Kick-off: dual-arm collaborative robot workstation

A state training authority is tendering for a workstation on which vocational students learn two-handed robot assembly. Two arms with grippers each take a part, join the parts in the air and put them down. We plan 100 stations a year. Bids are scored on price and on upkeep by college technicians, so our works cost, without controllers, must stay under €30,000, and an arm must come off with hand tools.

The exercise joins a connector shell of 60 × 20 × 8 mm and a flat insert of 70 × 12 × 4 mm, which latches at about 9 N. At least eight of each lie ready. The grippers must also take other parts up to 60 mm wide.

Each arm:
- carries 3 kg, gripper included, at full stretch, and holds it when power fails;
- reaches at least 400 mm from shoulder to wrist, and returns to a taught point within 0.2 mm;
- runs from the colleges' controllers, which give 48 V DC, 250 W and an RS-485 bus on M12 T-coded leads (500 W per station);
- has a tool face to ISO 9409-1-50-4-M6, with an eight-pin M8 socket for 24 V, 0.6 A;
- also fits the colleges' existing stands: four M6 screws and two 5 mm dowels on a 110 mm circle.

The station:
- bench and frame fit a bay of 1,100 × 800 mm, with the work surface 700 to 900 mm above the floor;
- weighs no more than 160 kg without controllers, the limit of the colleges' lifting trolleys;
- stands free on uneven floors, without floor bolts;
- can be watched by a class from the front and both sides.

The colleges have no compressed air at these bays. No cable may hang along the arms, where it could catch a sleeve. The arms need IP54. Students work beside them without a fence, so ISO 10218-1 and ISO/TS 15066 apply.

The designer's answer:

**What 3 kg at full stretch means**

The gripper will weigh about 0.9 kg, which leaves about 2.1 kg for the part. With links of 243.65 and 213.25 mm, the wrist is 457 mm from the shoulder axis and the fingertips, without an adapter, up to 706 mm. The part alone then asks 2.13 × 9.81 × 0.706 = 14.8 Nm of the shoulder. With gripper and links I estimate 39 Nm at the shoulder, 20 Nm at the elbow and just over 7 Nm at the first wrist joint. These figures size the joints.

**Where two shoulders go**

Arms standing upright on the bench would have their shoulders 152 mm above it. A hand that points down has its wrist 234 mm above the part, so each arm would work uphill, and two 128 mm feet would take bench space. A portal overhead frees the bench but puts columns between the class and the work.

I put both arms on a torso at the rear. Its mounting faces look outward by 45° and upward by 30°. The shoulders then stand 382 mm above the bench and about 510 mm apart, and the farthest tray nest is 286 mm from its shoulder in plan.

**A stiff torso, a light bench**

Two arms stretched forward put 2 × (39 + 137 N × 0.11 m) = 108 Nm on the pedestal. Two steel posts, 60 mm square with 4 mm walls, tilt by 0.12 mrad over their 200 mm, or 0.1 mm at the fingertips. Aluminium posts of that size would give 0.3 mm. Half of that comes and goes as the other arm moves, which is most of the repeatability target. So pedestal and torso are one weldment of laser-cut plate and sawn tube in S235. Foot and arm seats are machined after welding, which removes the distortion. At 100 a year this needs a jig but no pattern, which helps the cost aim.

The benchtop is 1,000 × 700 × 15 mm in aluminium and weighs 28 kg. Steel of equal stiffness would be 10.4 mm thick and weigh 57 kg, which takes the station past 160 kg. The cabinet is 60 mm aluminium profile, sawn and tapped, with sheet panels on clip blocks and M12 levelling feet.

**Three joint sizes for twelve joints**

One size throughout would simplify spares. But a large motor and reducer at each wrist joint add 0.58 kg. Three of them, 457 mm out, add 7.9 Nm to a shoulder that already needs 39. Six sizes would save little more weight and multiply tooling. I use three:

| Joint | Rated / peak | Speed |
|---|---|---|
| Base, shoulder | 40 / 56 Nm | 180°/s |
| Elbow | 21 / 28 Nm | 180°/s |
| Three wrists | 7.7 / 12 Nm | 360°/s |

Each has a frameless 48 V motor and a 100:1 strain wave reducer with a crossed roller output bearing. The large motor gives 0.61 Nm, so 40 Nm at the output allows for a third lost in the reducer. A planetary gearbox with 3 arc minutes of play would move the fingertips by 0.6 mm. One encoder reads the motor shaft and another the output.

**Holding the load when power fails**

A full friction brake needs a coil strong enough to lift its spring. Here a small solenoid only holds back a pin. Without current, the pin springs between the eight arms of a star on the motor shaft. The star slips between two bronze washers, so the stop is not a hard blow. In the large joint 2 × 0.3 × 150 N × 10.8 mm gives 0.97 Nm at the motor, or 97 Nm through the reducer, against 40 rated. The price is free travel: the joint can turn by less than 0.45° before the pin catches, up to 5.5 mm at the fingertips from the shoulder joint alone, and some 15 mm if every joint uses its travel up. A star with four arms would double this drop onto a hand beneath.

**Wires through the middle**

The motor shaft has an 11 mm bore. A fixed-to-output steel tube, 10 mm outside and 8.4 mm inside, runs through it and keeps the wires off the fast shaft. A 48 V pair and a bus pair go from joint to joint and take the twist. The last wrist turns endlessly, so it has a slip ring. Each arm's base cable passes down a post to an M12 socket in the rear panel.

**Housings and seams**

The housings are T-shaped, with a branch for the next link. At 400, 200 and 600 a year they are sand cast in A356 with walls from 3.5 mm and cored rooms, and machining is left to seats, end faces and holes. Milling them from solid would remove most of the block. Straight links are turned from 6061, and the elbow's swept bend is cast. Moulded PC-ABS caps close the electronics over foam gaskets.

Between two housings, axial flange bolts would need a rim that stands out beyond both. Each seam is instead a spigot in a bore, held by six radial screws under a flat rubber ring. In the large seam, the brake's 97 Nm puts 97 / (6 × 0.0365) = 443 N on each M4.

**A gripper without air**

With no compressed air, the gripper is electric. Jaws on slides would need guides as long as their stroke, exposed to dirt. Pivoted links need only pins and bushes. A 1.5 Nm gearmotor turns a 12-tooth pinion, two meshing idlers and two 37-tooth sectors, so both fingers move together. Links of 51 mm swinging 45° open the pads to 2 × (0.5 + 51 × sin 45°) = 73 mm.

With a tenth lost, the cranks get 1.5 × 37/12 × 0.9 = 4.16 Nm together, or 41 N at each pad. At a friction of 0.6 the rubber holds 49 N, over twice the part's weight and five times the latch force. A sprung knee in each finger lets it curl when work meets the inner link.

The left hand also has a two-disc adapter, 22 mm thick, which repeats the ISO face and takes about 0.3 kg of that arm's payload. Four M3 screws release its outer disc together with the gripper.

**Presenting the parts**

Tray and insert block are milled acetal with nine nests each: eight parts and one free place. A pin in each tray nest stops a shell from seating the wrong way round. Slots across the tray's nests give the pads room.

**Building and servicing**

Joints are built as complete modules, then joined from the base outward while the ready-made wires are threaded through. The joints' boards, plugs and cable ties can be reached under the caps. An arm comes off after one push-pull plug and four M6 screws, and two dowels bring its replacement back to place.

**Check against the brief**

- 3 kg at full stretch: not shown. The estimates come to 39 of 40 Nm at the shoulder, 20 of 21 at the elbow and just over 7 of 7.7 at the wrist. The finished parts' weights must be summed and a loaded arm tested; a joint that falls short needs a larger motor and reducer.
- Hold at power failure: met from rest, after up to some 15 mm of sag: the brakes slip at 97, 49 and 19 Nm, and the gearmotor's own brake keeps the grip. At full speed a wrist's star passes an arm every 1 / (100 × 8) s = 1.25 ms. Whether the pin rises in time must be worked out and tested; if not, it needs a stronger spring, and a coil that can draw it back.
- Reach: met, 457 mm.
- Repeatability of 0.2 mm: to be tested.
- Supply: RS-485 on M12 T-coded leads, met by a bus pair in each rear socket. 48 V and 250 W an arm, met by limiting. All six joints at rated torque and full speed would put out 462 W, before losses, so the controller is set to hold each arm to 250 W, which slows combined moves.
- Tool face: met, four M6 on a 50 mm circle, a 31.5 mm recess and a 6 mm pin hole.
- Arm foot: met, four M6 screws and two 5 mm dowels on a 110 mm circle. On the torso an angled plug sends the cable down inside, 85 mm from the foot's axis; a stand whose plate reaches that far would need an opening there. To spare the stand, two leads with a straight plug come with each station, and end in the same M12 socket as the rear panel's. The plug is 12 mm thick and its axis 9 mm above the plate, which it clears by 9 - 12 / 2 = 3 mm.
- Tool socket: 24 V met, 0.6 A missed, as the gripper draws on the same 0.6 A. Only while it rests is nearly all of that free. Still to be worked out is a second 24 V, 0.6 A supply for the gripper: its room and cooling on the tool board, and a fuse and wires for the wrists that bear over 0.3 A more and still stand the twist.
- Parts: eight of each, met. Joining: met, as 49 N of grip exceeds the 9 N latch and the joined 73 mm fit a 74 mm nest. Opening: met, 73 mm.
- Bay: met, 1,000 × 700 mm. A hand at full stretch passes the front edge by about 250 mm, or 270 mm with the adapter, and a side edge by 460 or 480 mm. The second channel's joint limits must keep it off people there.
- Work surface: met, 800 mm.
- Mass: met on estimate, 135 to 141 kg; to be weighed.
- Free standing: met at rest, on four M12 levelling feet. Both arms stretched the same way tip the station with at most 2 × 39 = 78 Nm, while the rest of it holds down with over 110 kg × 9.81 × 0.2 m = 216 Nm. Sudden stops, which pull at shoulder height, must be tested too; if a foot lifts, the arms must run slower, as the bay has room to spread the feet by only 70 mm a side.
- View from three sides: met, as the torso stands behind tray and block. No cable along the arms: met, as the wires run inside.
- Arm removal with hand tools: met, one plug and four M6 screws.
- IP54: to be tested, once the foot, which stands bare on its plate, has a seal there.
- ISO 10218-1 and ISO/TS 15066: missed. There are no torque sensors, so contact force must be judged from motor current, and joint limits exist only in software. Still to be worked out is a second, independent channel that watches speed, force and joint limits and cuts the 48 V, so that one fault can't crush a student. Then the contact forces must be tested, also those of a sagging arm; if they are too high, the arms must run slower or, for the sag, the stars need less free travel.
- Works cost: not costed; parts and labour must be priced against the €30,000 before the bid. Three shared joint sizes, castings that need little machining, the laser-cut weldment and the profile frame serve it.

**Before students stand beside these arms**

The gripper's own supply, the second safety channel, the leads for stands and the seal under the arm's foot are not in the model that follows. The first two hold up its release, and so does the test that the brake pins catch at full speed.

design.py (build123d, millimetres) builds the pieces and their assembly, and ends with product, the parts list, where each made piece names the folder of its shop programs. Part 1 of 4:

FILE: design.py
"""Dual-arm assembly station: two six-axis 3 kg collaborative arms with two-finger grippers on a torso, bench and cabinet."""

import math
from collections import defaultdict
from dataclasses import dataclass
from functools import cache

from build123d import *


UP = (Align.CENTER, Align.CENTER, Align.MIN)
DOWN = (Align.CENTER, Align.CENTER, Align.MAX)
SIDES = (-1, 1)
PITCH = {2: 0.4, 2.5: 0.45, 3: 0.5, 4: 0.7, 5: 0.8, 6: 1, 8: 1.25, 12: 1.75}
TAP_DRILL = {2: 1.6, 2.5: 2.05, 3: 2.5, 4: 3.3, 5: 4.2, 6: 5, 8: 6.8, 12: 10.2}
CLEARANCE = {2: 2.4, 2.5: 2.9, 3: 3.4, 4: 4.5, 5: 5.5, 6: 6.6, 8: 9}
SUNK_HEAD = 2.24  # ISO 10642 head diameter over thread diameter
LEAD_IN = 0.4
SLIP = 0.05  # comes off the shaft in a sliding or bonded fit
CLOSE_FIT = 0.02  # the play of a seat that centres or clocks a piece, and still comes apart by hand
PRESS = 0.03  # goes onto the shaft in a press fit
DOWEL_FIT = 0.02  # a hole that holds an m6 dowel is reamed so much under size
BEARING_FIT = 0.01  # interference on the journals and in the front seat, play in the rear seat


def four(x, y):
    return [(-x, -y), (x, -y), (x, y), (-x, y)]


def polar(radius, angle):
    return (radius * math.cos(math.radians(angle)), radius * math.sin(math.radians(angle)))


def circle_of(radius, count, start=0):
    return [polar(radius, start + 360 * k / count) for k in range(count)]


# Cabinet and bench
BENCH = (1000, 700, 15)
BENCH_HEIGHT = 800
PROFILE, SLOT, SLOT_LIP, SLOT_ROOM, PROFILE_WALL = 60, 10, 5, (20, 6.5), 2.5  # 60 series profile, slot 10
LEG_X, LEG_Y = 450, 300
FOOT_HEIGHT = 50
FRAME_TOP = BENCH_HEIGHT - BENCH[2]
LEG_LENGTH = FRAME_TOP - FOOT_HEIGHT
LONG_RAIL, SHORT_RAIL = 2 * LEG_X - PROFILE, 2 * LEG_Y - PROFILE
CORE_THREAD, KEY_HOLE = 30, 9.5  # passes an 8 mm hexagon key
SHEET, BEND_RADIUS = 1.5, 2
PANEL_GAP, PANEL_RECESS, PANEL_SCREW_IN = 1, 4, (20, 16)
PANEL_HEIGHT = LEG_LENGTH - 2 * PROFILE
PANEL_SOCKETS = [(-80, 230), (80, 230)]
FLOOR_SCREWS = four(340, LEG_Y) + [(-LEG_X, 0), (LEG_X, 0)]
BENCH_SCREWS = four(LEG_X, 250) + four(340, LEG_Y) + [(0, -LEG_Y), (0, LEG_Y)]
M8_WELL, M6_WELL, M5_WELL, M3_WELL, MOTOR_WELL = (15, 9.5), (11, 3.5), (9.5, 12), (6, 4), (5, 3)

# Fixtures and workpieces
TRAY, TRAY_AT, TRAY_SCREWS = (300, 300, 20), (-205, -65), four(50, 100)
NEST, NEST_PITCH, FINGER_SLOT = (74, 20.3, 9), (100, 70), (12, 278, 14)
NEST_PIN, NEST_PIN_HEIGHT = (-20, 0), 1.5  # it locates the shell, and one that lies the wrong way round doesn't seat
BLOCK, BLOCK_AT, BLOCK_SCREWS = (180, 180, 30), (231, -65), four(50, 75)
PEG, PEG_TONGUE, PEG_TAPER, PEG_PITCH = (12, 4, 70), (9, 2.4, 13), 4, 55
PEG_NEST, TONGUE_NEST = (14.3, 5, 19), (9.9, 5, 25)  # their round ends guide the corners of body and tongue within 0.15
SHELL, SHELL_NOSE, SHELL_END, LATCH_Z = (60, 20, 8), 22, 3, 6  # end wall and latch
SHELL_SHIFT = (SHELL_END + PEG[2] - SHELL[0]) / 2  # an empty shell lies so far ahead of its nest's middle, a finished one so far behind
FIXTURE_CORNER, FIXTURE_EDGE, NEST_LEAD_IN = 10, 1.5, 0.6
FIXTURE_DOWELS, FIXTURE_DOWEL_DEPTH = [(-50, 30), (50, 30)], 7

# Pedestal and torso
PEDESTAL_Y = 217
FOOT_PLATE, FOOT_CORNER = (332, 142, 15), 18
FOOT_SCREWS = four(146, 54) + [(0, -54), (0, 54)]
FOOT_DOWELS, FOOT_SLOT = [(-155, 0), (155, 0)], 10  # the second dowel stands in a slot
SERVICE_HOLE, SERVICE_HOLE_Y = 50, 20
POST, POST_WALL, POST_CORNER, POST_LENGTH, POST_X = 60, 4, 8, 200, 80
CABLE_HOLE = 20
GUSSET = (30, 50, 6, 15)  # foot, height, thickness, head
TORSO_FLOOR = 20
TORSO_Z = BENCH_HEIGHT + FOOT_PLATE[2] + POST_LENGTH + TORSO_FLOOR
TORSO_FRONT, TORSO_BACK, TORSO_CHEST, TORSO_HEIGHT = -94, 83, 142, 143
ARM_SPLAY, ARM_RISE = 45, 30  # the mounting faces look forward, outward and upward
ARM_PLATE, ARM_SEAT = (140, 163, 15), 82
TORSO_HALF = TORSO_CHEST + polar(ARM_PLATE[0], ARM_SPLAY)[0]
TORSO_FLANK = TORSO_FRONT + polar(ARM_PLATE[0], ARM_SPLAY)[1]
RIB_HEIGHT, RIB_THICK, RIB_HEAD, RIB_OFFSET = 120, 10, 10, 24
COVER_WING, COVER_LIP, COVER_SCREW_Z = 32, 20, -13
CHEST_SCREWS, BACK_SCREWS, FLANK_SCREW = (-130, 130), (-180, 0, 180), 40

# Arm axes
SHOULDER_HEIGHT, SHOULDER_OFFSET, UPPER_ARM, ELBOW_OFFSET = 151.9, 119.8, 243.65, 92.8
FOREARM, WRIST_OFFSET, TOOL_OFFSET = 213.25, 85.35, 81.9
SEAM_GAP = 0.5
RING_WALL, RING_STRETCH = 1.2, 0.3  # the seam ring is stretched over the lip
POSE = {"left": (-34.3, 4.5, 92.8, 128.5, 135.7, 81.3), "right": (-72.1, 47.5, 79.9, 100, 123.6, -8.2)}
ELBOW_FOLD = 160


@dataclass(frozen=True)
class Size:
    """One of the three joint modules. z runs from the output face to the cap, the branch points along +x."""

    name: str
    mouth: float  # radius of the barrel at the output face
    barrel: float  # and at the cap
    branch: float  # radius of the branch
    branch_z: float
    branch_face: float
    blend: float
    rim: float  # height of the slanted cap seat on the axis
    slant: float
    top: float
    crown: float  # edge radius of the cap
    spigot: float  # diameter of the seam's pilot
    band: float  # width of the seam ring
    seam_screw: tuple
    collar: float  # diameter of the output flange
    reducer: float  # diameter
    reducer_bolts: int
    seat: float  # where the reducer bears on the bulkhead
    flange_screw: tuple  # thread, length, radius of the circle
    bearing: tuple  # front motor bearing: number, bore, outside, width
    motor: tuple  # stator outside, stator bore, rotor bore, stack length
    deck: float  # face that takes the motor plate
    post_angle: float
    rated: float
    peak: float
    speed: float

    @property
    def room(self):
        return self.barrel - CAST_WALL

    @property
    def partition(self):
        """Where the branch's hollow ends; the elbow's opens into the room."""
        return self.barrel + 0.2 if self.mouth == self.barrel else self.room - 0.6

    @property
    def wave_seat(self):
        return self.bearing[1] - 1.5

    @property
    def lip(self):
        return self.branch - 0.7

    @property
    def seam_screw_z(self):
        return -self.band / 2 - 0.2

    @property
    def posts(self):
        return [polar(self.room - 4.5, angle) for angle in (self.post_angle, 180, -self.post_angle)]

    @property
    def reducer_screws(self):
        return circle_of(self.reducer_dowel[0], self.reducer_bolts, 180 / self.reducer_bolts)

    @property
    def reducer_dowel(self):
        return (self.reducer / 2 - 3, 0)

    @property
    def tube_foot(self):
        return TUBE_SHOULDER - SEAM_GAP - self.band

    @property
    def tie_post(self):
        return (self.room - 5.5, NOTCHES["branch"][1] / 2 + TIE_ROOM / 2)

    @property
    def flange_screws(self):
        return circle_of(self.flange_screw[2], 6)

    @property
    def flange_dowel(self):
        return polar(self.flange_screw[2] + 2, 30)

    @property
    def spline(self):
        return self.reducer / 2 - 9.5

    @property
    def bearing_z(self):
        return self.seat + RETAINER_PLAY + RETAINER

    @property
    def bearing_top(self):
        return self.bearing_z + self.bearing[3]

    @property
    def passage(self):
        """Diameter inside the front bearing's shoulder and retainer."""
        return self.bearing[2] - 2 * BEARING_LIP

    @property
    def retainer(self):
        return self.bearing[2] + 2 * RETAINER_RIM

    @property
    def retainer_screws(self):
        return circle_of((self.bearing[2] + RETAINER_RIM) / 2, 4, 45)

    @property
    def bulkhead(self):
        return self.bearing_top + BEARING_LIP

    @property
    def stack_z(self):
        return self.bearing_top + 1.8 + END_WINDING

    @property
    def register(self):
        """The bore that centres the motor plate."""
        return self.motor[0] + 3


LARGE = Size("Large", mouth=43.5, barrel=43.5, branch=42.5, branch_z=56.5, branch_face=SHOULDER_OFFSET - 57, blend=5,
             rim=92.5, slant=12, top=110, crown=10, spigot=73, band=10.5, seam_screw=(4, 12), collar=77,
             reducer=70, reducer_bolts=12, seat=32, flange_screw=(5, 12, 17), bearing=(6804, 20, 32, 7), motor=(60, 36, 25, 20), deck=69,
             post_angle=60, rated=40, peak=56, speed=180)
MEDIUM = Size("Medium", mouth=34.5, barrel=37.5, branch=34, branch_z=45, branch_face=64, blend=9,
              rim=69.5, slant=21, top=99, crown=11, spigot=58, band=8, seam_screw=(3, 10), collar=62,
              reducer=62, reducer_bolts=8, seat=27, flange_screw=(4, 12, 14), bearing=(6803, 17, 26, 5), motor=(50, 30, 22, 12), deck=54,
              post_angle=60, rated=21, peak=28, speed=180)
SMALL = Size("Small", mouth=32, barrel=32, branch=31, branch_z=42, branch_face=WRIST_OFFSET - 42.5, blend=2.5,
             rim=70.5, slant=10, top=85, crown=7, spigot=52, band=8, seam_screw=(3, 10), collar=55,
             reducer=55, reducer_bolts=6, seat=25, flange_screw=(3, 12, 12), bearing=(6802, 15, 24, 5), motor=(38, 24, 18, 6), deck=46,
             post_angle=50, rated=7.7, peak=12, speed=360)
SIZES = (LARGE, MEDIUM, SMALL)

# Common to all modules; heights from PLATE on are above the deck
CAST_WALL, CAST_RADIUS, CAP_WALL, CAP_DRAFT, GASKET, GASKET_SQUEEZE = 3.5, 2, 2, 2, 2, 0.65
SEAM_STOCK = 1.5  # a cored seam pilot is bored out by so much a side
COLLAR, FLANGE_WEB, FLANGE_RING, FLANGE_PILOT, PILOT_LENGTH = 2.5, 5, 8, 14, 12
SLIDE_RING_WALL, SLIDE_RING_SEAT = 1.5, COLLAR + 0.5  # the flange's collar runs clear of the seat's floor
END_WINDING, OUTPUT_BEARING, WAVE_WIDTH = 3, 13, 6
WIRE_TUBE, WIRE_BORE, SHAFT_BORE, SHAFT_TAIL, TAIL_PITCH = 10, 8.4, 11, 14, 0.5
TUBE_BOSS, TUBE_SHOULDER, TUBE_SEAT, TUBE_PRESS, TUBE_BEARING = 17.5, 2, 10, 0.02, (6700, WIRE_TUBE, 15, 4)
BEARING_LIP, RETAINER, RETAINER_RIM, RETAINER_PLAY = 1.25, 1.5, 6, 0.2  # the retainer lies so far from its recess's wall and from the reducer
RETAINER_NIP = 0.15  # the front bearing's outer ring stands proud by more than its width's tolerance, so that the retainer clamps it
REAR_BEARING = SMALL.bearing
PLATE, PLATE_HUB, PLATE_PILOT, REGISTER, REAR_BEARING_Z = 3, (14, 7), 3, 3.2, 0.5
BEARING_SPRING, BEARING_SPRING_Z = (21, 23.7, 0.5), REAR_BEARING_Z + REAR_BEARING[3]  # bore, outside, fitted height
STAR_Z, STAR, STAR_ARMS = 11.7, (12.5, 18.5, 3, 1), 8  # hub and tip radius, arm width, thickness
WAVES, WASHER, WASHER_PRELOAD = 4, 1.7, 0.2  # the brake spring's waves and fitted height; how far springs are drawn into their seats
HUB_RADIUS, HUB_SLEEVE, HUB_FLATS, HUB_FOOT, HUB_PILOT = 13, 18, 24, 6.7, 3.2
LINING, KEY_FLATS = 0.8, 16.8  # a friction washer on each side of the star, and the flats of the sleeve that drive them
HUB_Z, WASHER_Z = STAR_Z + STAR[3], STAR_Z - LINING - WASHER
HUB_TOP = HUB_Z + TUBE_BEARING[3]
RING_TOP, BOARD_Z, BOARD, BOARD_HOLE = 19.5, 21, 1.6, 9
BOARD_KEYWAY = (2.4, 5.8)  # width and reach, in the small board's hole; it keeps the slip ring's head from turning
TRUNK_GROMMET, GROMMET_TIP = (10.4, 0.8), 2  # lips and their thickness; the length that grips
TRUNK_GRIP = {"Trunk grommet": (2.4, 10), "Wrist grommet": (1.9, 8)}  # bore of the tip, and its height above the board
SOLENOID_AT, SOLENOID, BRAKE_STROKE = (19.5, 95), (10, 7), 2
CAP_WELL, CAP_POST = 4.4, 6.4  # screw seat and post end below the cap's top
CAP_BEAD = {LARGE: (0.7, 3), MEDIUM: (1, 3.5), SMALL: (0.8, 3.5)}  # round the rim: how far it stands out, height
TEST_PORT = 4.5  # from the seam ring to the flush screw on top of the branch; it shuts the port for the leak test
NOTCHES = {"branch": (0, 9), "motor": (-90, 9), "brake": (145, 6)}  # wire ways at the rim: angle, width
NOTCH_DEPTH, TIE_ROOM, TIE_Z = 8, 5.4, 26  # the tie post comes up through the board's branch notch
# Sockets on the drive boards: series, middle of the mouth, and the way it faces (None: upward).
# Supply and bus toward the axis are J1 and J5, toward the branch J2 and J6; J3 is the motor's.
SOCKETS = {
    LARGE: {"J1": ("Micro-Fit", (4, 23), -90), "J5": ("GH", (-6.5, 20), -90), "J2": ("Micro-Fit", (17, -10), 90), "J6": ("GH", (23, 13), None),
            "J3": ("Micro-Fit", (0, -20), -90)},
    MEDIUM: {"J1": ("PH", (3.5, 17.5), -90), "J5": ("GH", (-6, 17.5), -90), "J2": ("Micro-Fit", (14, -8), 90), "J6": ("GH", (19, 13), None),
             "J3": ("XH", (0, -21.5), -90)},
    SMALL: {"J1": ("PH", (3, 16), -90), "J5": ("GH", (-6.5, 17), -90), "J2": ("PH", (12.5, -4), None), "J6": ("GH", (12.5, 5), None),
            "J3": ("PH", (0, -16.5), -90)},
}
BRAKE_SOCKET_IN = 13
TOOL_BOARD_SOCKETS = {"J1": (0, 11, -90), "J4": (-9.5, 11, -90), "J2": (-1, -11, -90), "J3": (-5, -1, 0)}  # mouth and the way it faces
GRIPPER_BOARD_SOCKETS = {"J1": (-5, 12.5, 0), "J2": (-14, -3, 90), "J3": (-3, -12.5, 0), "J4": (4, 12.5, 0), "D1": (6, -12.5, 0)}  # middle and turn
READ_HEADS = {"motor": (11, 225), "output": (7, 180), "opposite": (7, 0)}  # the mean of the two output heads is free of the ring's run-out

# Base, links and tool flange
BASE_HEIGHT = SHOULDER_HEIGHT - LARGE.branch_z - SEAM_GAP
BASE_RADIUS, BASE_RIM, BASE_NECK, BASE_HOLLOW, BASE_BOLT_SEAT, BASE_WELL = 64, 22, 78, 46, 10, 12
BASE_BOLTS, BASE_DOWELS = circle_of(55, 4), circle_of(55, 2, 135)
BASE_SOCKET_ANGLE, BASE_SOCKET_Z, BASE_SOCKET_SEAT, PLUG_REACH = 45, 9, 63, 22
BASE_THREAD, BASE_SOCKET_STEM, PLUG_NOSE, PLUG_BOOT = 12, 14, (9, 8), 12
UPPER_TUBE, FORE_TUBE = 66, 54
UPPER_BORE, FORE_BORE, SPIGOT_WALL = 60, 43, 4.5
BEND_DROP, BEND_FACE, BEND_SWEEP = ELBOW_OFFSET - MEDIUM.branch_z - SEAM_GAP, 53, 38
UPPER_TUBE_LENGTH = UPPER_ARM - LARGE.branch_face - MEDIUM.branch_face
FORE_TUBE_LENGTH = FOREARM - BEND_FACE - SMALL.branch_face
TOOL_LENGTH = TOOL_OFFSET - SMALL.branch_z - SEAM_GAP
TOOL_FACE, TOOL_RECESS, TOOL_BOLTS, TOOL_PIN = 63, 31.5, circle_of(25, 4, 45), (0, 25)  # ISO 9409-1-50-4-M6
TOOL_PIN_POSITION = 0.02  # the zone of the pin hole's axis, from the pilot or recess
TOOL_FLOOR, TOOL_ROOM, TOOL_SOCKET_Z, TOOL_FLAT = 13, 50, -18, (29.5, 15)
TOOL_BOARD_SCREWS, SPACER = [(-17, 0), (17, 0)], 3
TOOL_SOCKET_PLATE, TOOL_SOCKET_SCREWS = (TOOL_FLAT[1] - 0.4, 22, 1.5), [(0, -8.5), (0, 8.5)]
# Spring pins on the gripper meet contact rings inside the centring recess, and mate as it is bolted on
LEAD_HOLE, LEAD_AT, CONTACT_HEAD, CONTACT_PAD = 8, (8, 0), (10, 1), 5
ADAPTER, ADAPTER_THICK, ADAPTER_SCREWS, TOOL_PILOT = 80, 11, circle_of(36, 4, 45), 2.5
ADAPTER_WELL, ADAPTER_SLOT = 5.5, 7.5
TOOL_RECESS_DEPTH, TOOL_THREAD, TOOL_PIN_DEPTH, BASE_DOWEL_DEPTH = 6, 9, 7, 8
REDUCER_THREAD, POST_THREAD, BOARD_THREAD, BOX_THREAD, EDGE_THREAD = 7.5, 7, 4.3, 7.5, 9  # depths

# Gripper: z from the mounting face to the fingertips, the fingers open along y
BRACKET_X, BRACKET_HALF, BRACKET_BASE, BRACKET_LEG, BRACKET_HEIGHT = (-26.5, 55.5), 31, 6, 3, 23
BRACKET_CORNER, BRACKET_LEAD_IN, BODY_BLEND = 6, 0.8, 1
SHIM = (48, 16, 0.5)  # the body goes into the bracket with this play; a shim, chosen from 0.3 to 0.7, then fills it
BRACKET_SCREWS = [(y, 16) for y in (-18, -6, 6, 18)]
PALM_X, PALM_THICK, PALM_COVER, GEAR_ROOM = BRACKET_X[0] + BRACKET_LEG, 20, 6.5, 7
FINGER_X = PALM_X + PALM_THICK / 2
PALM_EDGE = [(55, 6.2, 3), (55, 40, 3), (41, 40, 3.5), (39, 53, 3), (29, 66, 4), (14, 69, 4)]  # y, z, corner radius
BOX_EDGE = [(42, 8.2), (42, 41, 3), (26, 49, 4)]
BOX_DEPTH, BOX_WALL, BOX_FLOOR = BRACKET_X[1] - BRACKET_LEG - SHIM[2] - PALM_X - PALM_THICK, 2, 4
PALM_SCREWS = [(s * 50, z) for s in SIDES for z in (11, 35)]
BOX_SCREWS, HIDDEN_BOX_SCREWS = ([(s * 38, z) for s in SIDES] for z in (36, 17))  # the second pair lies under the palm cover
LID_SCREWS, LID_EDGE, LID_THREAD = [(x, y) for x, _ in BOX_SCREWS for y in (6, 40)], 1.5, 4.8  # across, from the palm
BOX_SOCKETS, BOX_LAMP = [(19, 20), (39, 20)], (29, 31.5)  # from the palm, z
LAMP_HOLE = 4.1
GRIPPER_BOARD, GRIPPER_BOARD_AT, GRIPPER_BOARD_SCREWS = (37, 33), (15, 25.5), [(-14.5, 12.5), (14.5, -4)]
MODULE, PINION_TEETH, SECTOR_TEETH, SECTOR_SPAN, GEAR_WIDTH, BACKLASH = 1, 18, 37, 7, 6, 0.08
CRANK_PIVOT, LINK_PIVOT, LINK_LENGTH = (25, 57.5), (9.5, 63.5), 51
PINION_Y = MODULE * PINION_TEETH / 2
PINION_Z = CRANK_PIVOT[1] - math.sqrt((MODULE * (PINION_TEETH + SECTOR_TEETH) / 2) ** 2 - (CRANK_PIVOT[0] - PINION_Y) ** 2)
SECTOR_AIM, SECTOR_HUB, GEAR_HUB = -102.5, 6, GEAR_ROOM - 0.2
SECTOR_HALF, QUARTER_TOOTH, SECTOR_MARK = 180 * SECTOR_SPAN / SECTOR_TEETH, 90 / SECTOR_TEETH, (12, 0)
DRIVE_TEETH, DRIVE_SHIFT, DRIVE_AT = 12, 0.3, (15.3, 228)  # the motor's pinion, and where it stands from the first idler
KNEE_ANGLE, KNEE = 30, (45, 35.5)  # of the outer link, and its two pins from the eye
KNEE_PINS = [(x, LINK_LENGTH + y) for x, y in (polar(reach, KNEE_ANGLE - 90) for reach in KNEE)]
CHEEK, SIDE_PLAY, PIN, EYE = 4.5, 0.3, 4, 4.5
KNEE_PLAY, KNEE_SLOT, KNEE_LOBE = 12, PIN + 0.2, 55  # how far the knee opens, short of dead centre, and the slot and lobe of its stop
KNEE_SPRING, KNEE_SPRING_PRELOAD, KNEE_POCKET = (0.9, 2.8, 0.95, 3, 8), 35, (3.5, 4.6)  # wire, radius, pitch, whole turns, leg; radius, depth
CRANK_SHAFT, CRANK_THREAD = (5, 6, 6.5), 6.5  # hexagon for the cheek, journal, hexagon for the sector
FORK_INSIDE = PALM_THICK + 2 * SIDE_PLAY
FORK_OUTSIDE, KNEE_WIDTH = FORK_INSIDE + 2 * CHEEK, FORK_INSIDE - SIDE_PLAY
KNUCKLE, FINGER_THICK, FINGER_TIP, FINGER_BLADE = 16, 8, 38, (-2, 2.5)
PAD, PAD_SCREWS, FACING = (6, 11, 31), (15, 23, 31), 1
JAW_CLOSED = LINK_PIVOT[0] + FINGER_BLADE[0] - PAD[0] - FACING
JAW_SWING, JAW_OVERRUN = 45, 2
GEARMOTOR, GEARMOTOR_SCREWS = (30, 50), circle_of(11, 3, DRIVE_AT[1])  # gear 22, flat motor 16 and brake 12 long
MOTOR_SHAFT, SHAFT_FLAT, MOTOR_PILOT, MOTOR_BUSH = 5, 2, (14, 2), 4
BUSH_SIZING = 0.03  # the bush on the gearmotor's shaft is pressed in on a sizing mandrel, to 5 E7
OUTPUT_HUB, OUTPUT_HUB_Z = (12, 3), 8
RATIO, OUTPUT_RING = 100, (17, 2.3)
PAYLOAD, GRIPPER_KG = 3, {"left": 1.15, "right": 0.87}  # the arm's rating includes gripper and adapter


# Sketches and features that many pieces share


def outline(points, plane=Plane.XY):
    """A closed polygon; a third number rounds that corner."""
    with BuildSketch() as sketch:
        with BuildLine():
            Polyline([p[:2] for p in points], close=True)
        make_face()
        for x, y, radius in (p for p in points if len(p) == 3):
            fillet(sketch.vertices().sort_by_distance((x, y))[0], radius)
    face = sketch.face()
    return plane * (face if face.normal_at().Z > 0 else -face)


def half_section(points):
    """The (radius, z) outline of a round piece; a third number chamfers that corner, or rounds it if negative."""
    with BuildSketch(Plane.XZ) as sketch:
        with BuildLine():
            Polyline([p[:2] for p in points], close=True)
        make_face()
        for r, z, size in (p for p in points if len(p) == 3):
            corner = sketch.vertices().sort_by_distance((r, z))[0]
            if size > 0:
                chamfer(corner, size)
            else:
                fillet(corner, -size)
    return sketch.sketch


def both_sides(edge):
    return edge + [(-p[0], *p[1:]) for p in reversed(edge)]


def bore(diameter, depth):
    Cylinder(diameter / 2, depth, align=DOWN, mode=Mode.SUBTRACT)


def tapped(thread, depth):
    """A blind thread, drilled two pitches deeper."""
    bore(thread, depth)
    bore(TAP_DRILL[thread], depth + 2 * PITCH[thread])


def counterbored(thread, well, depth):
    bore(*well)
    bore(CLEARANCE[thread], depth)


def countersunk(thread, depth, sink=0.0):
    radius = SUNK_HEAD * thread / 2 + sink
    Cone(0.5, radius, radius - 0.5, align=DOWN, mode=Mode.SUBTRACT)
    bore(CLEARANCE[thread], depth)


def at_height(points, z):
    return Locations(*[(x, y, z) for x, y in points])


def shifted(points, by):
    return [(x + by[0], y + by[1]) for x, y in points]


def radial(radius, angle, z):
    """A place on a round wall, its z pointing outward."""
    return Rot(Z=angle) * Pos(radius, 0, z) * Rot(Y=90)


def seam_holes(size, radius, seam=Location()):
    """The six radial screw places of a seam, whose origin is on the socket's face with z pointing out of it."""
    return [seam * radial(radius, angle, size.seam_screw_z) for angle in range(30, 360, 60)]


def branch_seam(size):
    return Pos(size.branch_face, 0, size.branch_z) * Rot(Y=90)


SEAM_SINK, SEAM_STEP = 0.25, 1.3
FLIP = Rot(X=180)
BEND_SEAM = Pos(BEND_FACE, 0, -BEND_DROP) * Rot(Y=90)


def seam_socket(size, seam):
    """Machines the socket of a seam: pilot bore with its lead-in, rebate for the ring, and countersunk holes."""
    pilot, deep = size.spigot / 2, -size.band - 1
    with Locations(seam):
        bore(size.spigot, -deep)
        Cone(pilot - LEAD_IN, pilot + LEAD_IN, 2 * LEAD_IN, align=DOWN, mode=Mode.SUBTRACT)
    add(seam * Pos(Z=-size.band) * make_ring(2 * size.lip, 2 * size.branch + 2, size.band + 1), mode=Mode.SUBTRACT)
    with Locations(*seam_holes(size, size.lip + SEAM_STEP, seam)):
        countersunk(size.seam_screw[0], 7 + SEAM_STEP, SEAM_SINK + SEAM_STEP)


def make_ring(inside, outside, length):
    with BuildPart() as ring:
        Cylinder(outside / 2, length, align=UP)
        Hole(inside / 2)
    return ring.part


# Cabinet and bench


@cache
def profile_section():
    half = PROFILE / 2
    inner, side = half - PROFILE_WALL, SLOT_ROOM[0] / 2 + PROFILE_WALL
    floor = half - SLOT_LIP - SLOT_ROOM[1] - PROFILE_WALL
    void = outline([(side, inner, 1), (inner, inner, 1), (inner, side, 1), (floor, side, 1), (floor, 1.5, 1), (9, 1.5, 1),
                    (7.5, 7.5, 8), (1.5, 9, 1), (1.5, floor, 1), (side, floor, 1)])
    with BuildSketch() as section:
        RectangleRounded(PROFILE, PROFILE, 2)
        Circle(TAP_DRILL[12] / 2, mode=Mode.SUBTRACT)
        with PolarLocations(half - SLOT_LIP / 2, 4):
            Rectangle(SLOT_LIP + 1, SLOT, mode=Mode.SUBTRACT)
        with PolarLocations(half - SLOT_LIP - SLOT_ROOM[1] / 2, 4):
            RectangleRounded(SLOT_ROOM[1], SLOT_ROOM[0], 0.5, mode=Mode.SUBTRACT)
        with PolarLocations(0, 4):
            add(void, mode=Mode.SUBTRACT)
    return section.sketch


KEY_HOLES = [radial(PROFILE / 2, a, z) for a in (0, 90) for z in (PROFILE / 2, LEG_LENGTH - PROFILE / 2)]  # to the rails' connector screws


def make_leg():
    with BuildPart() as leg:
        extrude(profile_section(), LEG_LENGTH)
        with Locations(FLIP):
            bore(12, CORE_THREAD)
        with Locations(*KEY_HOLES):
            bore(KEY_HOLE, PROFILE)
    return leg.part


def rail_ends(length):
    return Pos(Z=length / 2), Pos(Z=-length / 2) * FLIP


def make_rail(length):
    with BuildPart() as rail:
        extrude(profile_section(), length / 2, both=True)
        with Locations(*rail_ends(length)):
            bore(12, CORE_THREAD)
    return rail.part


def panel_screws(width):
    x, y = width / 2 - PANEL_SCREW_IN[0], PANEL_HEIGHT / 2 - PANEL_SCREW_IN[1]
    return four(x, y) + ([(0, -y), (0, y)] if width == LONG_RAIL else [])


def make_panel(width, sockets=()):
    with BuildPart() as panel:
        with BuildSketch():
            RectangleRounded(width - 2 * PANEL_GAP, PANEL_HEIGHT - 2 * PANEL_GAP, 2)
            with Locations(*panel_screws(width)):
                Circle(CLEARANCE[4] / 2, mode=Mode.SUBTRACT)
            for socket in sockets:
                with Locations(socket):
                    Circle(6.15, mode=Mode.SUBTRACT)
        extrude(amount=SHEET)
    return panel.part


def make_floor_panel():
    with BuildPart() as panel:
        with BuildSketch():
            Rectangle(2 * LEG_X + PROFILE / 2, 2 * LEG_Y + PROFILE / 2)
            with Locations(*four(LEG_X, LEG_Y)):
                RectangleRounded(PROFILE + 2, PROFILE + 2, 2, mode=Mode.SUBTRACT)
            with Locations(*FLOOR_SCREWS):
                Circle(CLEARANCE[8] / 2, mode=Mode.SUBTRACT)
        extrude(amount=SHEET)
    return panel.part


PEDESTAL_AT = (0, PEDESTAL_Y)
POSTS = [(-POST_X, 0), (POST_X, 0)]
FIXTURE_SCREWS = shifted(TRAY_SCREWS, TRAY_AT) + shifted(BLOCK_SCREWS, BLOCK_AT)
BENCH_DOWELS = shifted(FIXTURE_DOWELS, TRAY_AT) + shifted(FIXTURE_DOWELS, BLOCK_AT)
NESTS = [(i * NEST_PITCH[0], k * NEST_PITCH[1]) for i in (-1, 0, 1) for k in (-1, 0, 1)]


def make_benchtop():
    with BuildPart() as top:
        with BuildSketch():
            RectangleRounded(*BENCH[:2], 8)
        extrude(amount=-BENCH[2])
        with Locations(*BENCH_SCREWS):
            counterbored(8, M8_WELL, BENCH[2])
        with Locations(*FIXTURE_SCREWS):
            Hole(2.5)
        with Locations(*BENCH_DOWELS):
            Hole((5 - DOWEL_FIT) / 2)
        with Locations(PEDESTAL_AT):
            with Locations(*FOOT_SCREWS):
                Hole(4)
            with Locations(*FOOT_DOWELS):
                Hole((8 - DOWEL_FIT) / 2)
            with Locations(*POSTS):
                Hole(CABLE_HOLE / 2)
            with Locations((0, SERVICE_HOLE_Y)):
                Hole(SERVICE_HOLE / 2)
    return top.part


def fixture_plate(size, screws):
    with BuildPart() as plate:
        with BuildSketch():
            RectangleRounded(*size[:2], FIXTURE_CORNER)
        extrude(amount=-size[2])
        fillet(plate.edges().group_by(Axis.Z)[-1], FIXTURE_EDGE)
        with Locations(*screws):
            counterbored(5, M5_WELL, size[2])
        with Locations(*[Pos(x, y, -size[2]) * FLIP for x, y in FIXTURE_DOWELS]):
            bore(5 + SLIP, FIXTURE_DOWEL_DEPTH)
    return plate.part


def nest_mouths(fixture):
    return [edge for wire in fixture.faces().filter_by(Plane.XY).sort_by(Axis.Z)[-1].inner_wires() if len(wire.edges()) > 1 for edge in wire.edges()]


def make_tray():
    with BuildPart() as tray:
        add(fixture_plate(TRAY, TRAY_SCREWS))
        with BuildSketch(mode=Mode.PRIVATE) as slots:
            with GridLocations(NEST_PITCH[0], 0, 3, 1):
                RectangleRounded(*FINGER_SLOT[:2], 2.1)
        with BuildSketch() as combs:
            add(slots.sketch)
            with Locations(*NESTS):
                RectangleRounded(*NEST[:2], 2.1)  # round corners
            crossings = [corner for nest in NESTS for corner in shifted(four(FINGER_SLOT[0] / 2, NEST[1] / 2), nest)]
            fillet([combs.vertices().sort_by_distance(corner)[0] for corner in crossings], 1)
        extrude(amount=-NEST[2], mode=Mode.SUBTRACT)
        chamfer(nest_mouths(tray), NEST_LEAD_IN)
        extrude(slots.sketch, -FINGER_SLOT[2], mode=Mode.SUBTRACT)
        with Locations(*shifted(NESTS, NEST_PIN)):
            Hole((3 - SLIP) / 2)
    return tray.part


def make_peg_block():
    with BuildPart() as block:
        add(fixture_plate(BLOCK, BLOCK_SCREWS))
        for length, width, depth in (PEG_NEST, TONGUE_NEST):
            with BuildSketch():
                with GridLocations(PEG_PITCH, PEG_PITCH, 3, 3):
                    SlotOverall(length, width)  # round ends
            extrude(amount=-depth, mode=Mode.SUBTRACT)
        chamfer(nest_mouths(block), NEST_LEAD_IN)
    return block.part


def peg_shape(tongue_play=0.0, body_play=(0, 0)):
    """Tongue, tapered shoulder and body. In the shell two pips ride over the tongue and latch in its dimples, with about 9 N."""
    tongue, body = [size + tongue_play for size in PEG_TONGUE[:2]], [size + play for size, play in zip(PEG, body_play)]
    with BuildPart() as shape:
        for section, z in ((tongue, 0), (tongue, PEG_TONGUE[2]), (body, PEG_TONGUE[2] + PEG_TAPER), (body, PEG[2])):
            with BuildSketch(Plane.XY.offset(z)):
                Rectangle(*section)
        loft(ruled=True)
        with Locations(*[(0, s * (PEG_TONGUE[1] / 2 + 0.95), LATCH_Z) for s in SIDES]):
            Sphere(1.2 - tongue_play / 2, mode=Mode.SUBTRACT)
    return shape.part


def make_peg():
    with BuildPart() as peg:
        add(peg_shape())
        chamfer(peg.edges().group_by(Axis.Z)[0], LEAD_IN)
    return peg.part


def make_shell():
    length, width, height = SHELL
    with BuildPart() as shell:
        with BuildSketch():
            RectangleRounded(length, width, 2)
        extrude(amount=height / 2, both=True)
        nose = [(length / 2 - SHELL_NOSE, height / 2), (length / 2, -height / 4), (length / 2, height / 2)]
        extrude(outline(nose, Plane.XZ), width, both=True, mode=Mode.SUBTRACT)
        add(Plane.YZ.offset(SHELL_END - length / 2) * peg_shape(0.4, (2, 1.4)), mode=Mode.SUBTRACT)
        with Locations(*[Pos(NEST_PIN[0] + s * SHELL_SHIFT, 0, -height / 2) * FLIP for s in SIDES]):
            CounterSinkHole(1.6, 1.6 + LEAD_IN, NEST_PIN_HEIGHT + 0.2, 90)
    return shell.part


# Pedestal and torso


def make_foot_plate():
    with BuildPart() as plate:
        with BuildSketch():
            RectangleRounded(*FOOT_PLATE[:2], FOOT_CORNER)
            with Locations(*POSTS):
                Circle(CABLE_HOLE / 2 + 5, mode=Mode.SUBTRACT)
            with Locations((0, SERVICE_HOLE_Y)):
                Circle(SERVICE_HOLE / 2, mode=Mode.SUBTRACT)
        extrude(amount=FOOT_PLATE[2])
        with at_height(FOOT_SCREWS, FOOT_PLATE[2]):
            counterbored(8, M8_WELL, FOOT_PLATE[2])
        with Locations(FOOT_DOWELS[0]):
            Hole(4 + SLIP / 2)
        with BuildSketch():
            with Locations(FOOT_DOWELS[1]):
                SlotOverall(FOOT_SLOT, 8 + SLIP)
        extrude(amount=FOOT_PLATE[2], mode=Mode.SUBTRACT)
    return plate.part


def make_post():
    with BuildPart() as post:
        with BuildSketch():
            RectangleRounded(POST, POST, POST_CORNER)
            RectangleRounded(POST - 2 * POST_WALL, POST - 2 * POST_WALL, POST_CORNER - POST_WALL, mode=Mode.SUBTRACT)
        extrude(amount=POST_LENGTH)
    return post.part


def make_gusset():
    foot, height, thick, head = GUSSET
    with BuildPart() as gusset:
        extrude(outline([(5, 0), (foot, 0), (foot, 14, 3), (head, height, 3), (0, height), (0, 5)]), thick)
    return gusset.part


FLOOR_EDGE_SCREWS = ([Pos(x, TORSO_FRONT, COVER_SCREW_Z) * Rot(X=90) for x in CHEST_SCREWS]
                     + [Pos(x, TORSO_BACK, COVER_SCREW_Z) * Rot(X=-90) for x in BACK_SCREWS]
                     + [Pos(s * TORSO_HALF, FLANK_SCREW, COVER_SCREW_Z) * Rot(Y=s * 90) for s in SIDES])
LIP_SCREW_Z = TORSO_HEIGHT - COVER_LIP + 7
LIP_SCREWS = [Pos(x, TORSO_BACK, LIP_SCREW_Z) * Rot(X=-90) for x in BACK_SCREWS]


def make_torso_floor():
    with BuildPart() as floor:
        extrude(outline(both_sides([(TORSO_CHEST, TORSO_FRONT), (TORSO_HALF, TORSO_FLANK), (TORSO_HALF, TORSO_BACK, 4)])), -TORSO_FLOOR)
        with Locations(*POSTS):
            Hole(CABLE_HOLE / 2)
        with Locations(*FLOOR_EDGE_SCREWS):
            tapped(4, EDGE_THREAD)
    return floor.part


def arm_edge(side):
    """The middle of the torso floor's splayed edge, y pointing inward."""
    return Pos(side * (TORSO_CHEST + TORSO_HALF) / 2, (TORSO_FRONT + TORSO_FLANK) / 2) * Rot(Z=side * ARM_SPLAY)


PLUG_EXIT, CABLE_WAY = polar(BASE_SOCKET_SEAT + PLUG_REACH, BASE_SOCKET_ANGLE), 12
PLUG_OUT = polar(BASE_SOCKET_SEAT + 2 * PLUG_REACH, BASE_SOCKET_ANGLE)


def make_arm_plate(side):
    width, length, thick = ARM_PLATE
    bevel = thick * math.tan(math.radians(ARM_RISE))
    low, high = -ARM_SEAT, length - ARM_SEAT
    with BuildPart() as plate:
        extrude(outline([(low, 0), (high, 0), (high + bevel, -thick), (low + bevel, -thick)], Plane.YZ), width / 2, both=True)
        with Locations(*BASE_BOLTS):
            Hole(3)
        with Locations(*BASE_DOWELS):
            Hole((5 - DOWEL_FIT) / 2)
        with BuildSketch():  # way for the base cable, along which its plug is drawn out
            SlotCenterPoint(PLUG_OUT, PLUG_EXIT, CABLE_WAY)
        extrude(amount=-thick, mode=Mode.SUBTRACT)
        if side < 0:
            mirror(about=Plane.YZ, mode=Mode.REPLACE)
    return plate.part


def make_rib():
    lean = RIB_HEIGHT * math.tan(math.radians(ARM_RISE))
    with BuildPart() as rib:
        extrude(outline([(14, 0), (lean + RIB_HEAD, 0), (lean + RIB_HEAD, RIB_HEIGHT, 3), (lean, RIB_HEIGHT), polar(14, 90 - ARM_RISE)]), RIB_THICK)
    return rib.part


CHEST_LEAN = TORSO_HEIGHT * math.tan(math.radians(ARM_RISE)) * math.cos(math.radians(ARM_SPLAY))
COVER_BACK = TORSO_BACK + 2 * SHEET
COVER_LINE = [(TORSO_FRONT - SHEET, -TORSO_FLOOR), (TORSO_FRONT - SHEET, 1), (TORSO_FRONT - SHEET + CHEST_LEAN - 0.5, TORSO_HEIGHT),
              (COVER_BACK, TORSO_HEIGHT), (COVER_BACK, TORSO_HEIGHT - COVER_LIP)]  # outside of the hood, y and z
COVER_WAIST = TORSO_CHEST - CHEST_LEAN + COVER_BACK - COVER_WING - COVER_LINE[2][0]
COVER_NECK = TORSO_CHEST - CHEST_LEAN + 2
COVER_PLAN = [(TORSO_CHEST, TORSO_FRONT - SHEET), (TORSO_CHEST, COVER_LINE[2][0] + 3), (COVER_NECK, COVER_LINE[2][0] + 3),
              (COVER_NECK, COVER_LINE[2][0] + 4.5), (COVER_WAIST, COVER_BACK - COVER_WING, 15),
              (TORSO_HALF + SHEET, COVER_BACK - COVER_WING), (TORSO_HALF + SHEET, COVER_BACK)]


def make_torso_hood():
    (front, bottom), (_, knee), (brow, top), _, (back, lip) = COVER_LINE
    slope = math.atan2(brow - front, top - knee)
    outer, inner = BEND_RADIUS + SHEET, BEND_RADIUS
    section = [(front, bottom), (front, knee, outer), (brow, top, outer), (back, top, outer), (back, lip), (back - SHEET, lip),
               (back - SHEET, top - SHEET, inner), (brow + SHEET * math.tan(math.pi / 4 - slope / 2), top - SHEET, inner),
               (front + SHEET, knee - SHEET * math.tan(slope / 2), inner), (front + SHEET, bottom)]
    with BuildPart() as hood:
        extrude(outline(section, Plane.YZ), TORSO_HALF + SHEET, both=True)
        extrude(outline(both_sides(COVER_PLAN)), 2 * TORSO_HEIGHT, both=True, mode=Mode.INTERSECT)
        chest, rise = Plane(Pos(0, front, knee) * Rot(X=90 - math.degrees(slope))), math.hypot(brow - front, top - knee)
        for side in SIDES:
            edge = [(TORSO_CHEST + 1, 1.5), (TORSO_CHEST, 1.5), (COVER_NECK, rise - 4), (COVER_NECK, rise + 9), (TORSO_CHEST + 1, rise + 9)]
            extrude(outline([(side * x, y) for x, y in edge], chest), 4, both=True, mode=Mode.SUBTRACT)
        with Locations(*FLOOR_EDGE_SCREWS[:2], *LIP_SCREWS):
            Hole(CLEARANCE[4] / 2 + 0.25, 3 * SHEET)
    return hood.part


BACK_TOP = TORSO_HEIGHT - SHEET - 0.8
FLANK_EDGE = [(TORSO_FLANK, -TORSO_FLOOR), (TORSO_FLANK, 0), (COVER_BACK - COVER_WING, BACK_TOP)]
CLINCH_HOLE = 5.4


def make_torso_back():
    plan = [(TORSO_HALF, TORSO_BACK, BEND_RADIUS), (TORSO_HALF, TORSO_FLANK), (TORSO_HALF + SHEET, TORSO_FLANK),
            (TORSO_HALF + SHEET, TORSO_BACK + SHEET, BEND_RADIUS + SHEET)]
    side_view = FLANK_EDGE + [(TORSO_BACK - 6, BACK_TOP), (TORSO_BACK - 4, BACK_TOP - 1.5), (COVER_BACK, BACK_TOP - 1.5), (COVER_BACK, -TORSO_FLOOR)]
    with BuildPart() as back:
        extrude(outline(both_sides(plan)), TORSO_HEIGHT, both=True)
        extrude(outline(side_view, Plane.YZ), 2 * TORSO_HALF, both=True, mode=Mode.INTERSECT)
        with Locations(*FLOOR_EDGE_SCREWS[2:]):
            Hole(CLEARANCE[4] / 2 + 0.25, 2 * SHEET)
        with Locations(*LIP_SCREWS):
            Hole(CLINCH_HOLE / 2, 2 * SHEET)
    return back.part


# Joint modules


def rim_plane(size, lift=0.0):
    """The slanted seat of the cap."""
    return Plane(Pos(Z=size.rim) * Rot(Y=-size.slant)).offset(lift)


def barrel_radius(size, z):
    return size.mouth + (size.barrel - size.mouth) * z / (size.rim - 6)


@cache
def housing_skin(size, stock=0.0):
    """Barrel and branch, blended; stock lengthens the three ends."""
    with BuildPart() as skin:
        low, high = -12, size.top + 12
        revolve(half_section([(0, low), (barrel_radius(size, low), low), (barrel_radius(size, high), high), (0, high)]).rotate(Axis.Z, 180))
        with Locations(Pos(Z=size.branch_z) * Rot(Y=90)):
            Cylinder(size.branch, size.branch_face + stock, align=UP)
        fillet(skin.edges().filter_by(GeomType.BSPLINE), size.blend)
        split(bisect_by=rim_plane(size, stock), keep=Keep.BOTTOM)
        split(bisect_by=Plane.XY.offset(-stock))
    return skin.part


@cache
def housing_hollow(size):
    """The rooms that stay as cast: for the electronics, in the branch, the wire window and the pockets round the stator."""
    sleeve, floor = size.motor[0] / 2 + CAST_WALL, size.seat + 11
    with BuildPart() as hollow:
        with Locations(Pos(Z=size.branch_z) * Rot(Y=90)):
            Cylinder(size.spigot / 2 - SEAM_STOCK, size.branch_face, align=UP)
        Cylinder(size.partition, size.top, align=UP, rotation=(0, 0, 180), mode=Mode.SUBTRACT)
        if size.partition > size.room:
            fillet(hollow.edges().filter_by(GeomType.BSPLINE), CAST_RADIUS)
        with BuildSketch(Plane.YZ):
            with Locations((0, floor)):
                RectangleRounded(22, size.branch_z + size.spigot / 3 - floor, 4, align=(Align.CENTER, Align.MIN))
        extrude(amount=size.barrel + 2)
        if size.room - sleeve >= 6:
            with BuildSketch(Plane.XY.offset(floor)):
                for start in (size.post_angle + 22, 202):
                    with BuildLine(mode=Mode.PRIVATE):
                        arc = CenterArc((0, 0), size.room - 3, start, 136 - size.post_angle)
                    SlotArc(arc, 5.6)
            extrude(amount=size.deck - floor + 2)
            floors = hollow.faces().filter_by(Plane.XY).filter_by_position(Axis.Z, floor - 0.1, floor + 0.1).sort_by(Axis.X)[:2]
            fillet(floors.edges(), CAST_RADIUS)
        Cylinder(sleeve, size.top, align=UP, rotation=(0, 0, 180), mode=Mode.SUBTRACT)
        with Locations((0, 0, size.deck + 1.5)):
            Cylinder(size.room, size.top - size.deck, align=UP, rotation=(0, 0, 180))
    return hollow.part


def housing_bores(size):
    """The bored line through a housing, from the output face to the deck."""
    ring, gear = size.collar / 2 + SLIDE_RING_WALL, size.reducer / 2
    bearing, passage, stator, register = (size.bearing[2] - BEARING_FIT) / 2, size.passage / 2, size.motor[0] / 2, size.register / 2
    recess, floor, step = size.retainer / 2 + RETAINER_PLAY, size.bearing_z + RETAINER_NIP, size.deck - REGISTER
    return [(ring, 0), (ring, SLIDE_RING_SEAT), (gear, SLIDE_RING_SEAT, LEAD_IN), (gear, size.seat), (recess, size.seat), (recess, floor),
            (bearing, floor, LEAD_IN), (bearing, size.bearing_top), (passage, size.bearing_top), (passage, size.bulkhead),
            (stator - 0.8, size.bulkhead), (stator - 0.8, size.stack_z), (stator, size.stack_z), (stator, step, LEAD_IN),
            (register, step), (register, size.deck, LEAD_IN), (size.room - 0.3, size.deck), (size.room - 0.3, size.deck + 2)]


def test_ports(size):
    return [] if size is SMALL else [Pos(size.branch_face - size.band - TEST_PORT, 0, size.branch_z + size.branch - SEAM_SINK)]


def make_housing(size):
    with BuildPart() as housing:
        add(housing_skin(size))
        add(housing_hollow(size), mode=Mode.SUBTRACT)
        revolve(half_section([(0, 0), *housing_bores(size), (0, size.deck + 2)]), mode=Mode.SUBTRACT)
        seam_socket(size, branch_seam(size))
        with Locations(*[Pos(x, y, size.seat) * FLIP for x, y in size.reducer_screws]):
            tapped(3, REDUCER_THREAD)
        with Locations(Pos(*size.reducer_dowel, size.seat) * FLIP):
            bore(3 - DOWEL_FIT, 5)
        with at_height(size.retainer_screws, size.bulkhead):
            bore(2, size.bulkhead - size.seat)
        for port in test_ports(size):
            with Locations(port * Pos(Z=2)):
                countersunk(2.5, 3.5, 2)
                bore(2.5, 10.5)
        with at_height(size.posts, size.deck):
            tapped(3, POST_THREAD)
    return housing.part


def make_bearing_retainer(size):
    with BuildPart() as retainer:
        add(make_ring(size.passage, size.retainer, RETAINER))
        with at_height(size.retainer_screws, RETAINER):
            countersunk(2, RETAINER)
    return retainer.part


def cap_skin(size, wall):
    low = size.rim - size.barrel * math.tan(math.radians(size.slant)) - 1
    draft = math.tan(math.radians(CAP_DRAFT))
    foot, head = (size.barrel + 0.2 - wall - (z - size.rim) * draft for z in (low, size.top - wall))
    return half_section([(0, low), (foot, low), (head, size.top - wall, wall - size.crown), (0, size.top - wall)])


# The elbow cap carries three ball studs, which snap into sprung sockets on the board's posts
STUD_POST, STUD_HOLE, STUD_COLLAR, STUD_BALL = 9.4, (2.3, 6), (5, 1), (3, 2, 2.6)  # the ball: diameter, neck, from the collar to its centre
STUD_CORE, SOCKET_FINGER = STUD_HOLE[1] + 0.6, 0.6  # depth of the boss's hole, wall of the socket's fingers


def cap_post_end(size):
    return size.top - (STUD_POST if size is MEDIUM else CAP_POST)


def cap_post_length(size):
    return round(cap_post_end(size) - size.deck - BOARD_Z - BOARD - STUD_COLLAR[1] * (size is MEDIUM))

def cap_room(size):
    """The inside of a cap, less its three bosses."""
    boss = 2.8 if size is MEDIUM else 4.4
    with BuildPart() as room:
        revolve(cap_skin(size, CAP_WALL))
        with at_height(size.posts, cap_post_end(size)):
            Cone(boss, boss + 0.3, size.top - cap_post_end(size), align=UP, mode=Mode.SUBTRACT)
    return room.part


def cap_shell(size):
    bead, height = size.barrel + CAP_BEAD[size][0], CAP_BEAD[size][1]
    with BuildPart() as cap:
        revolve(cap_skin(size, 0))
        with BuildSketch(rim_plane(size)):
            Ellipse(bead / math.cos(math.radians(size.slant)), bead)
        extrude(amount=height, dir=(0, 0, 1))
        add(cap_room(size), mode=Mode.SUBTRACT)
        split(bisect_by=rim_plane(size, GASKET - GASKET_SQUEEZE))
    return cap.part


def make_cap(size):
    with BuildPart() as cap:
        add(cap_shell(size))
        with at_height(size.posts, size.top):
            Cone(3, 3.15, CAP_WELL, align=DOWN, mode=Mode.SUBTRACT)
            bore(CLEARANCE[3], CAP_POST)
    return cap.part


def stud_hole():
    """Straight where the stud cuts its thread, then tapered on to core the boss out."""
    radius, grip = STUD_HOLE[0] / 2, STUD_HOLE[1]
    with BuildPart() as hole:
        revolve(half_section([(0, -1), (radius, -1), (radius, grip), (radius - 0.1, STUD_CORE), (0, STUD_CORE)]))
    return hole.part


def make_elbow_cap():
    with BuildPart() as cap:
        add(cap_shell(MEDIUM))
        with at_height(MEDIUM.posts, cap_post_end(MEDIUM)):
            add(stud_hole(), mode=Mode.SUBTRACT)
    return cap.part


def make_gasket(size):
    stretch = 1 / math.cos(math.radians(size.slant))
    with BuildPart() as gasket:
        with BuildSketch():
            Ellipse(size.barrel * stretch, size.barrel)
            Ellipse((size.room + 0.3) * stretch, size.room + 0.3, mode=Mode.SUBTRACT)
        extrude(amount=GASKET)
    return gasket.part


def make_seam_ring(size):
    return make_ring(2 * (size.lip - RING_STRETCH), 2 * (size.lip - RING_STRETCH + RING_WALL), size.band - 0.2)


def make_slide_ring(size):
    """A gap seal against dust, in front of the seal of the reducer's output bearing."""
    return make_ring(size.collar + 0.1, size.collar + 2 * SLIDE_RING_WALL + 2 * PRESS, SLIDE_RING_SEAT)


def make_output_flange(size):
    spigot, end, web = (size.spigot - SLIP) / 2, -SEAM_GAP - size.band, COLLAR - FLANGE_WEB
    recess, pilot, nose = size.spigot / 2 - FLANGE_RING, (FLANGE_PILOT - CLOSE_FIT) / 2, COLLAR + PILOT_LENGTH
    boss, seat, foot = TUBE_BOSS / 2, WIRE_TUBE / 2, size.tube_foot
    with BuildPart() as flange:
        revolve(half_section([(WIRE_BORE / 2, end, -1.5), (boss, end), (boss, web), (recess, web), (recess, end), (spigot, end, 0.6),
                              (spigot, -SEAM_GAP), (size.collar / 2, -SEAM_GAP), (size.collar / 2, COLLAR, LEAD_IN), (pilot, COLLAR),
                              (pilot, nose, LEAD_IN), (seat + 0.2, nose, LEAD_IN), (seat + 0.2, foot + TUBE_SEAT + 0.6), (seat, foot + TUBE_SEAT),
                              (seat, foot), (WIRE_BORE / 2, foot)]))
        with Locations(*size.flange_screws):
            Hole(CLEARANCE[size.flange_screw[0]] / 2)
        with Locations(size.flange_dowel):
            Hole((3 - DOWEL_FIT) / 2)
        with Locations(*seam_holes(size, size.spigot / 2, Pos(Z=-SEAM_GAP))):
            bore(size.seam_screw[0], FLANGE_RING + 1)
    return flange.part


def wire_tube_length(size):
    return size.deck + RING_TOP - size.tube_foot


def wire_tube_skin(size):
    """Ground from the foot, which is pressed into the output flange, to the end that takes bearing and encoder ring."""
    foot, journal, length = (WIRE_TUBE + TUBE_PRESS) / 2, (WIRE_TUBE + BEARING_FIT) / 2, wire_tube_length(size)
    return [(foot - 0.15, 0), (foot, 0.5), (foot, TUBE_SEAT), (journal, TUBE_SEAT + 1), (journal, length - 0.5), (journal - 0.15, length)]


def make_wire_tube(size):
    with BuildPart() as tube:
        revolve(half_section([(WIRE_BORE / 2, 0), *wire_tube_skin(size), (WIRE_BORE / 2, wire_tube_length(size))]))
    return tube.part


def shaft_steps(size):
    """The motor shaft from the wave generator to the encoder hub: diameter, from, to."""
    journal, rear = size.bearing[1], size.deck + REAR_BEARING_Z
    diameters = (size.wave_seat + PRESS, journal + BEARING_FIT, journal + 2.5, size.motor[2] + 2, size.motor[2] - SLIP,
                 REAR_BEARING[1] + 2.5, REAR_BEARING[1] + BEARING_FIT, SHAFT_TAIL)
    heights = (size.seat - 0.5 - WAVE_WIDTH, size.bearing_z + 0.2, size.bearing_top, size.stack_z - 2, size.stack_z,
               size.stack_z + size.motor[3], rear, size.deck + HUB_FOOT + HUB_PILOT / 2, size.deck + HUB_Z - 0.4)
    return list(zip(diameters, heights, heights[1:]))


def make_motor_shaft(size):
    """Ground on both journals and the wave generator's seat; the tail has a fine thread."""
    steps = shaft_steps(size)
    with BuildPart() as shaft:
        for diameter, low, high in steps:
            with Locations((0, 0, low)):
                Cylinder(diameter / 2, high - low, align=UP)
        for z in (steps[0][1], steps[1][1], steps[-2][2], steps[-1][2]):
            rims = shaft.edges().filter_by(GeomType.CIRCLE).filter_by_position(Axis.Z, z - 0.01, z + 0.01)
            chamfer(rims.sort_by(SortBy.RADIUS)[-1], 0.3)
        Cylinder(SHAFT_BORE / 2, size.top, align=UP, mode=Mode.SUBTRACT)
    return shaft.part


def rim_notches(size, board=False):
    """The three ways by which wires and plugs pass a motor plate, the motor's through its pilot and the others outside it, or a drive board."""
    start = max(size.room - NOTCH_DEPTH, 0 if board else size.register / 2 + 0.5)
    with BuildSketch() as notches:
        for name, (angle, width) in NOTCHES.items():
            with Locations(Rot(Z=angle) * Pos(motor_lead_radius(size) - 2.5 if name == "motor" and not board else start, -width / 2)):
                RectangleRounded(30, width + TIE_ROOM * (board and name == "branch"), 2.6, align=(Align.MIN, Align.MIN))
    return notches.sketch


def motor_lead_radius(size):
    return size.motor[0] / 2 - 2.2


def make_motor_plate(size):
    edge, pilot, seat = size.room - 0.7, (size.register - CLOSE_FIT) / 2, (REAR_BEARING[2] + BEARING_FIT) / 2
    hollow, floor = size.motor[0] / 2 - 0.5, BEARING_SPRING_Z + BEARING_SPRING[2]
    with BuildPart() as plate:
        revolve(half_section([(seat, 0, LEAD_IN), (hollow, 0), (hollow, -PLATE_PILOT), (pilot, -PLATE_PILOT, 0.3), (pilot, 0), (edge, 0), (edge, PLATE, 0.3),
                              (PLATE_HUB[0], PLATE), (*PLATE_HUB, LEAD_IN), (seat - 1.2, PLATE_HUB[1]), (seat - 1.2, floor), (seat, floor)]))
        extrude(Pos(Z=-PLATE_PILOT) * rim_notches(size), PLATE + PLATE_PILOT, mode=Mode.SUBTRACT)
        with Locations(*size.posts):
            Hole(CLEARANCE[3] / 2)
        with Locations(polar(*SOLENOID_AT)):
            Hole(2)
        with Locations(size.tie_post):
            Hole((3 - DOWEL_FIT) / 2)
    return plate.part


def make_brake_star():
    hub, tip, width, thick = STAR
    with BuildPart() as star:
        with BuildSketch() as sketch:
            Circle(hub)
            with PolarLocations(tip, STAR_ARMS):
                RectangleRounded(tip - 5, width, 1, align=(Align.MAX, Align.CENTER))
            fillet([v for v in sketch.vertices() if abs(math.hypot(v.X, v.Y) - hub) < 0.01], 1.5)
            Circle(HUB_SLEEVE / 2 + 0.1, mode=Mode.SUBTRACT)
        extrude(amount=thick)
    return star.part


def make_friction_washer():
    with BuildPart() as washer:
        with BuildSketch(mode=Mode.PRIVATE) as hole:
            Circle(HUB_SLEEVE / 2 + 0.1)
            Rectangle(2 * HUB_SLEEVE, KEY_FLATS + 0.2, mode=Mode.INTERSECT)
        with BuildSketch():
            Circle(STAR[0])
            add(hole.sketch, mode=Mode.SUBTRACT)
        extrude(amount=LINING)
    return washer.part


def make_spring_seat():
    """The encoder hub clamps it on the rear bearing's inner ring, which fixes the brake spring's fitted height."""
    hole, cup, top = (REAR_BEARING[1] + SLIP) / 2, HUB_SLEEVE / 2 + 0.1, WASHER_Z
    foot, wall, brim = REAR_BEARING[1] / 2 + 1.25, cup + 1.2, PLATE_HUB[1] + 0.7
    with BuildPart() as seat:
        revolve(half_section([(hole, BEARING_SPRING_Z), (foot, BEARING_SPRING_Z), (wall, BEARING_SPRING_Z + 0.6), (wall, brim), (STAR[0], brim),
                              (STAR[0], top), (cup, top, 0.3), (cup, HUB_FOOT), (hole, HUB_FOOT)]))
    return seat.part


def make_encoder_hub():
    """Centred on the shaft's journal and screwed home on its tail. Its flats drive the friction washers; the tube's bearing sits in its top."""
    pilot, seat, sleeve = (REAR_BEARING[1] + BEARING_FIT + CLOSE_FIT) / 2, (TUBE_BEARING[2] - BEARING_FIT) / 2, (HUB_SLEEVE - SLIP) / 2
    face = HUB_Z + LINING
    with BuildPart() as hub:
        revolve(half_section([(pilot, HUB_FOOT, 0.2), (sleeve, HUB_FOOT, 0.3), (sleeve, face), (HUB_RADIUS, face), (HUB_RADIUS, HUB_TOP - 1),
                              (sleeve, HUB_TOP - 1), (sleeve, HUB_TOP, 0.3), (seat, HUB_TOP, 0.3), (seat, HUB_Z), (SHAFT_TAIL / 2, HUB_Z),
                              (SHAFT_TAIL / 2, HUB_FOOT + HUB_PILOT), (pilot, HUB_FOOT + HUB_PILOT)]))
        Box(3 * HUB_RADIUS, HUB_FLATS, HUB_TOP, align=UP, mode=Mode.INTERSECT)
        with PolarLocations(KEY_FLATS / 2 + 1, 2, 90):
            Box(2, HUB_SLEEVE, face, align=UP, mode=Mode.SUBTRACT)
    return hub.part


def board_hole(keyed, play=0.0):
    width, reach = BOARD_KEYWAY
    with BuildSketch() as hole:
        Circle(BOARD_HOLE / 2 - play)
        if keyed:
            SlotCenterPoint(polar(BOARD_HOLE / 4, 45), polar(reach - width / 2, 45), width - 2 * play)
    return hole.sketch
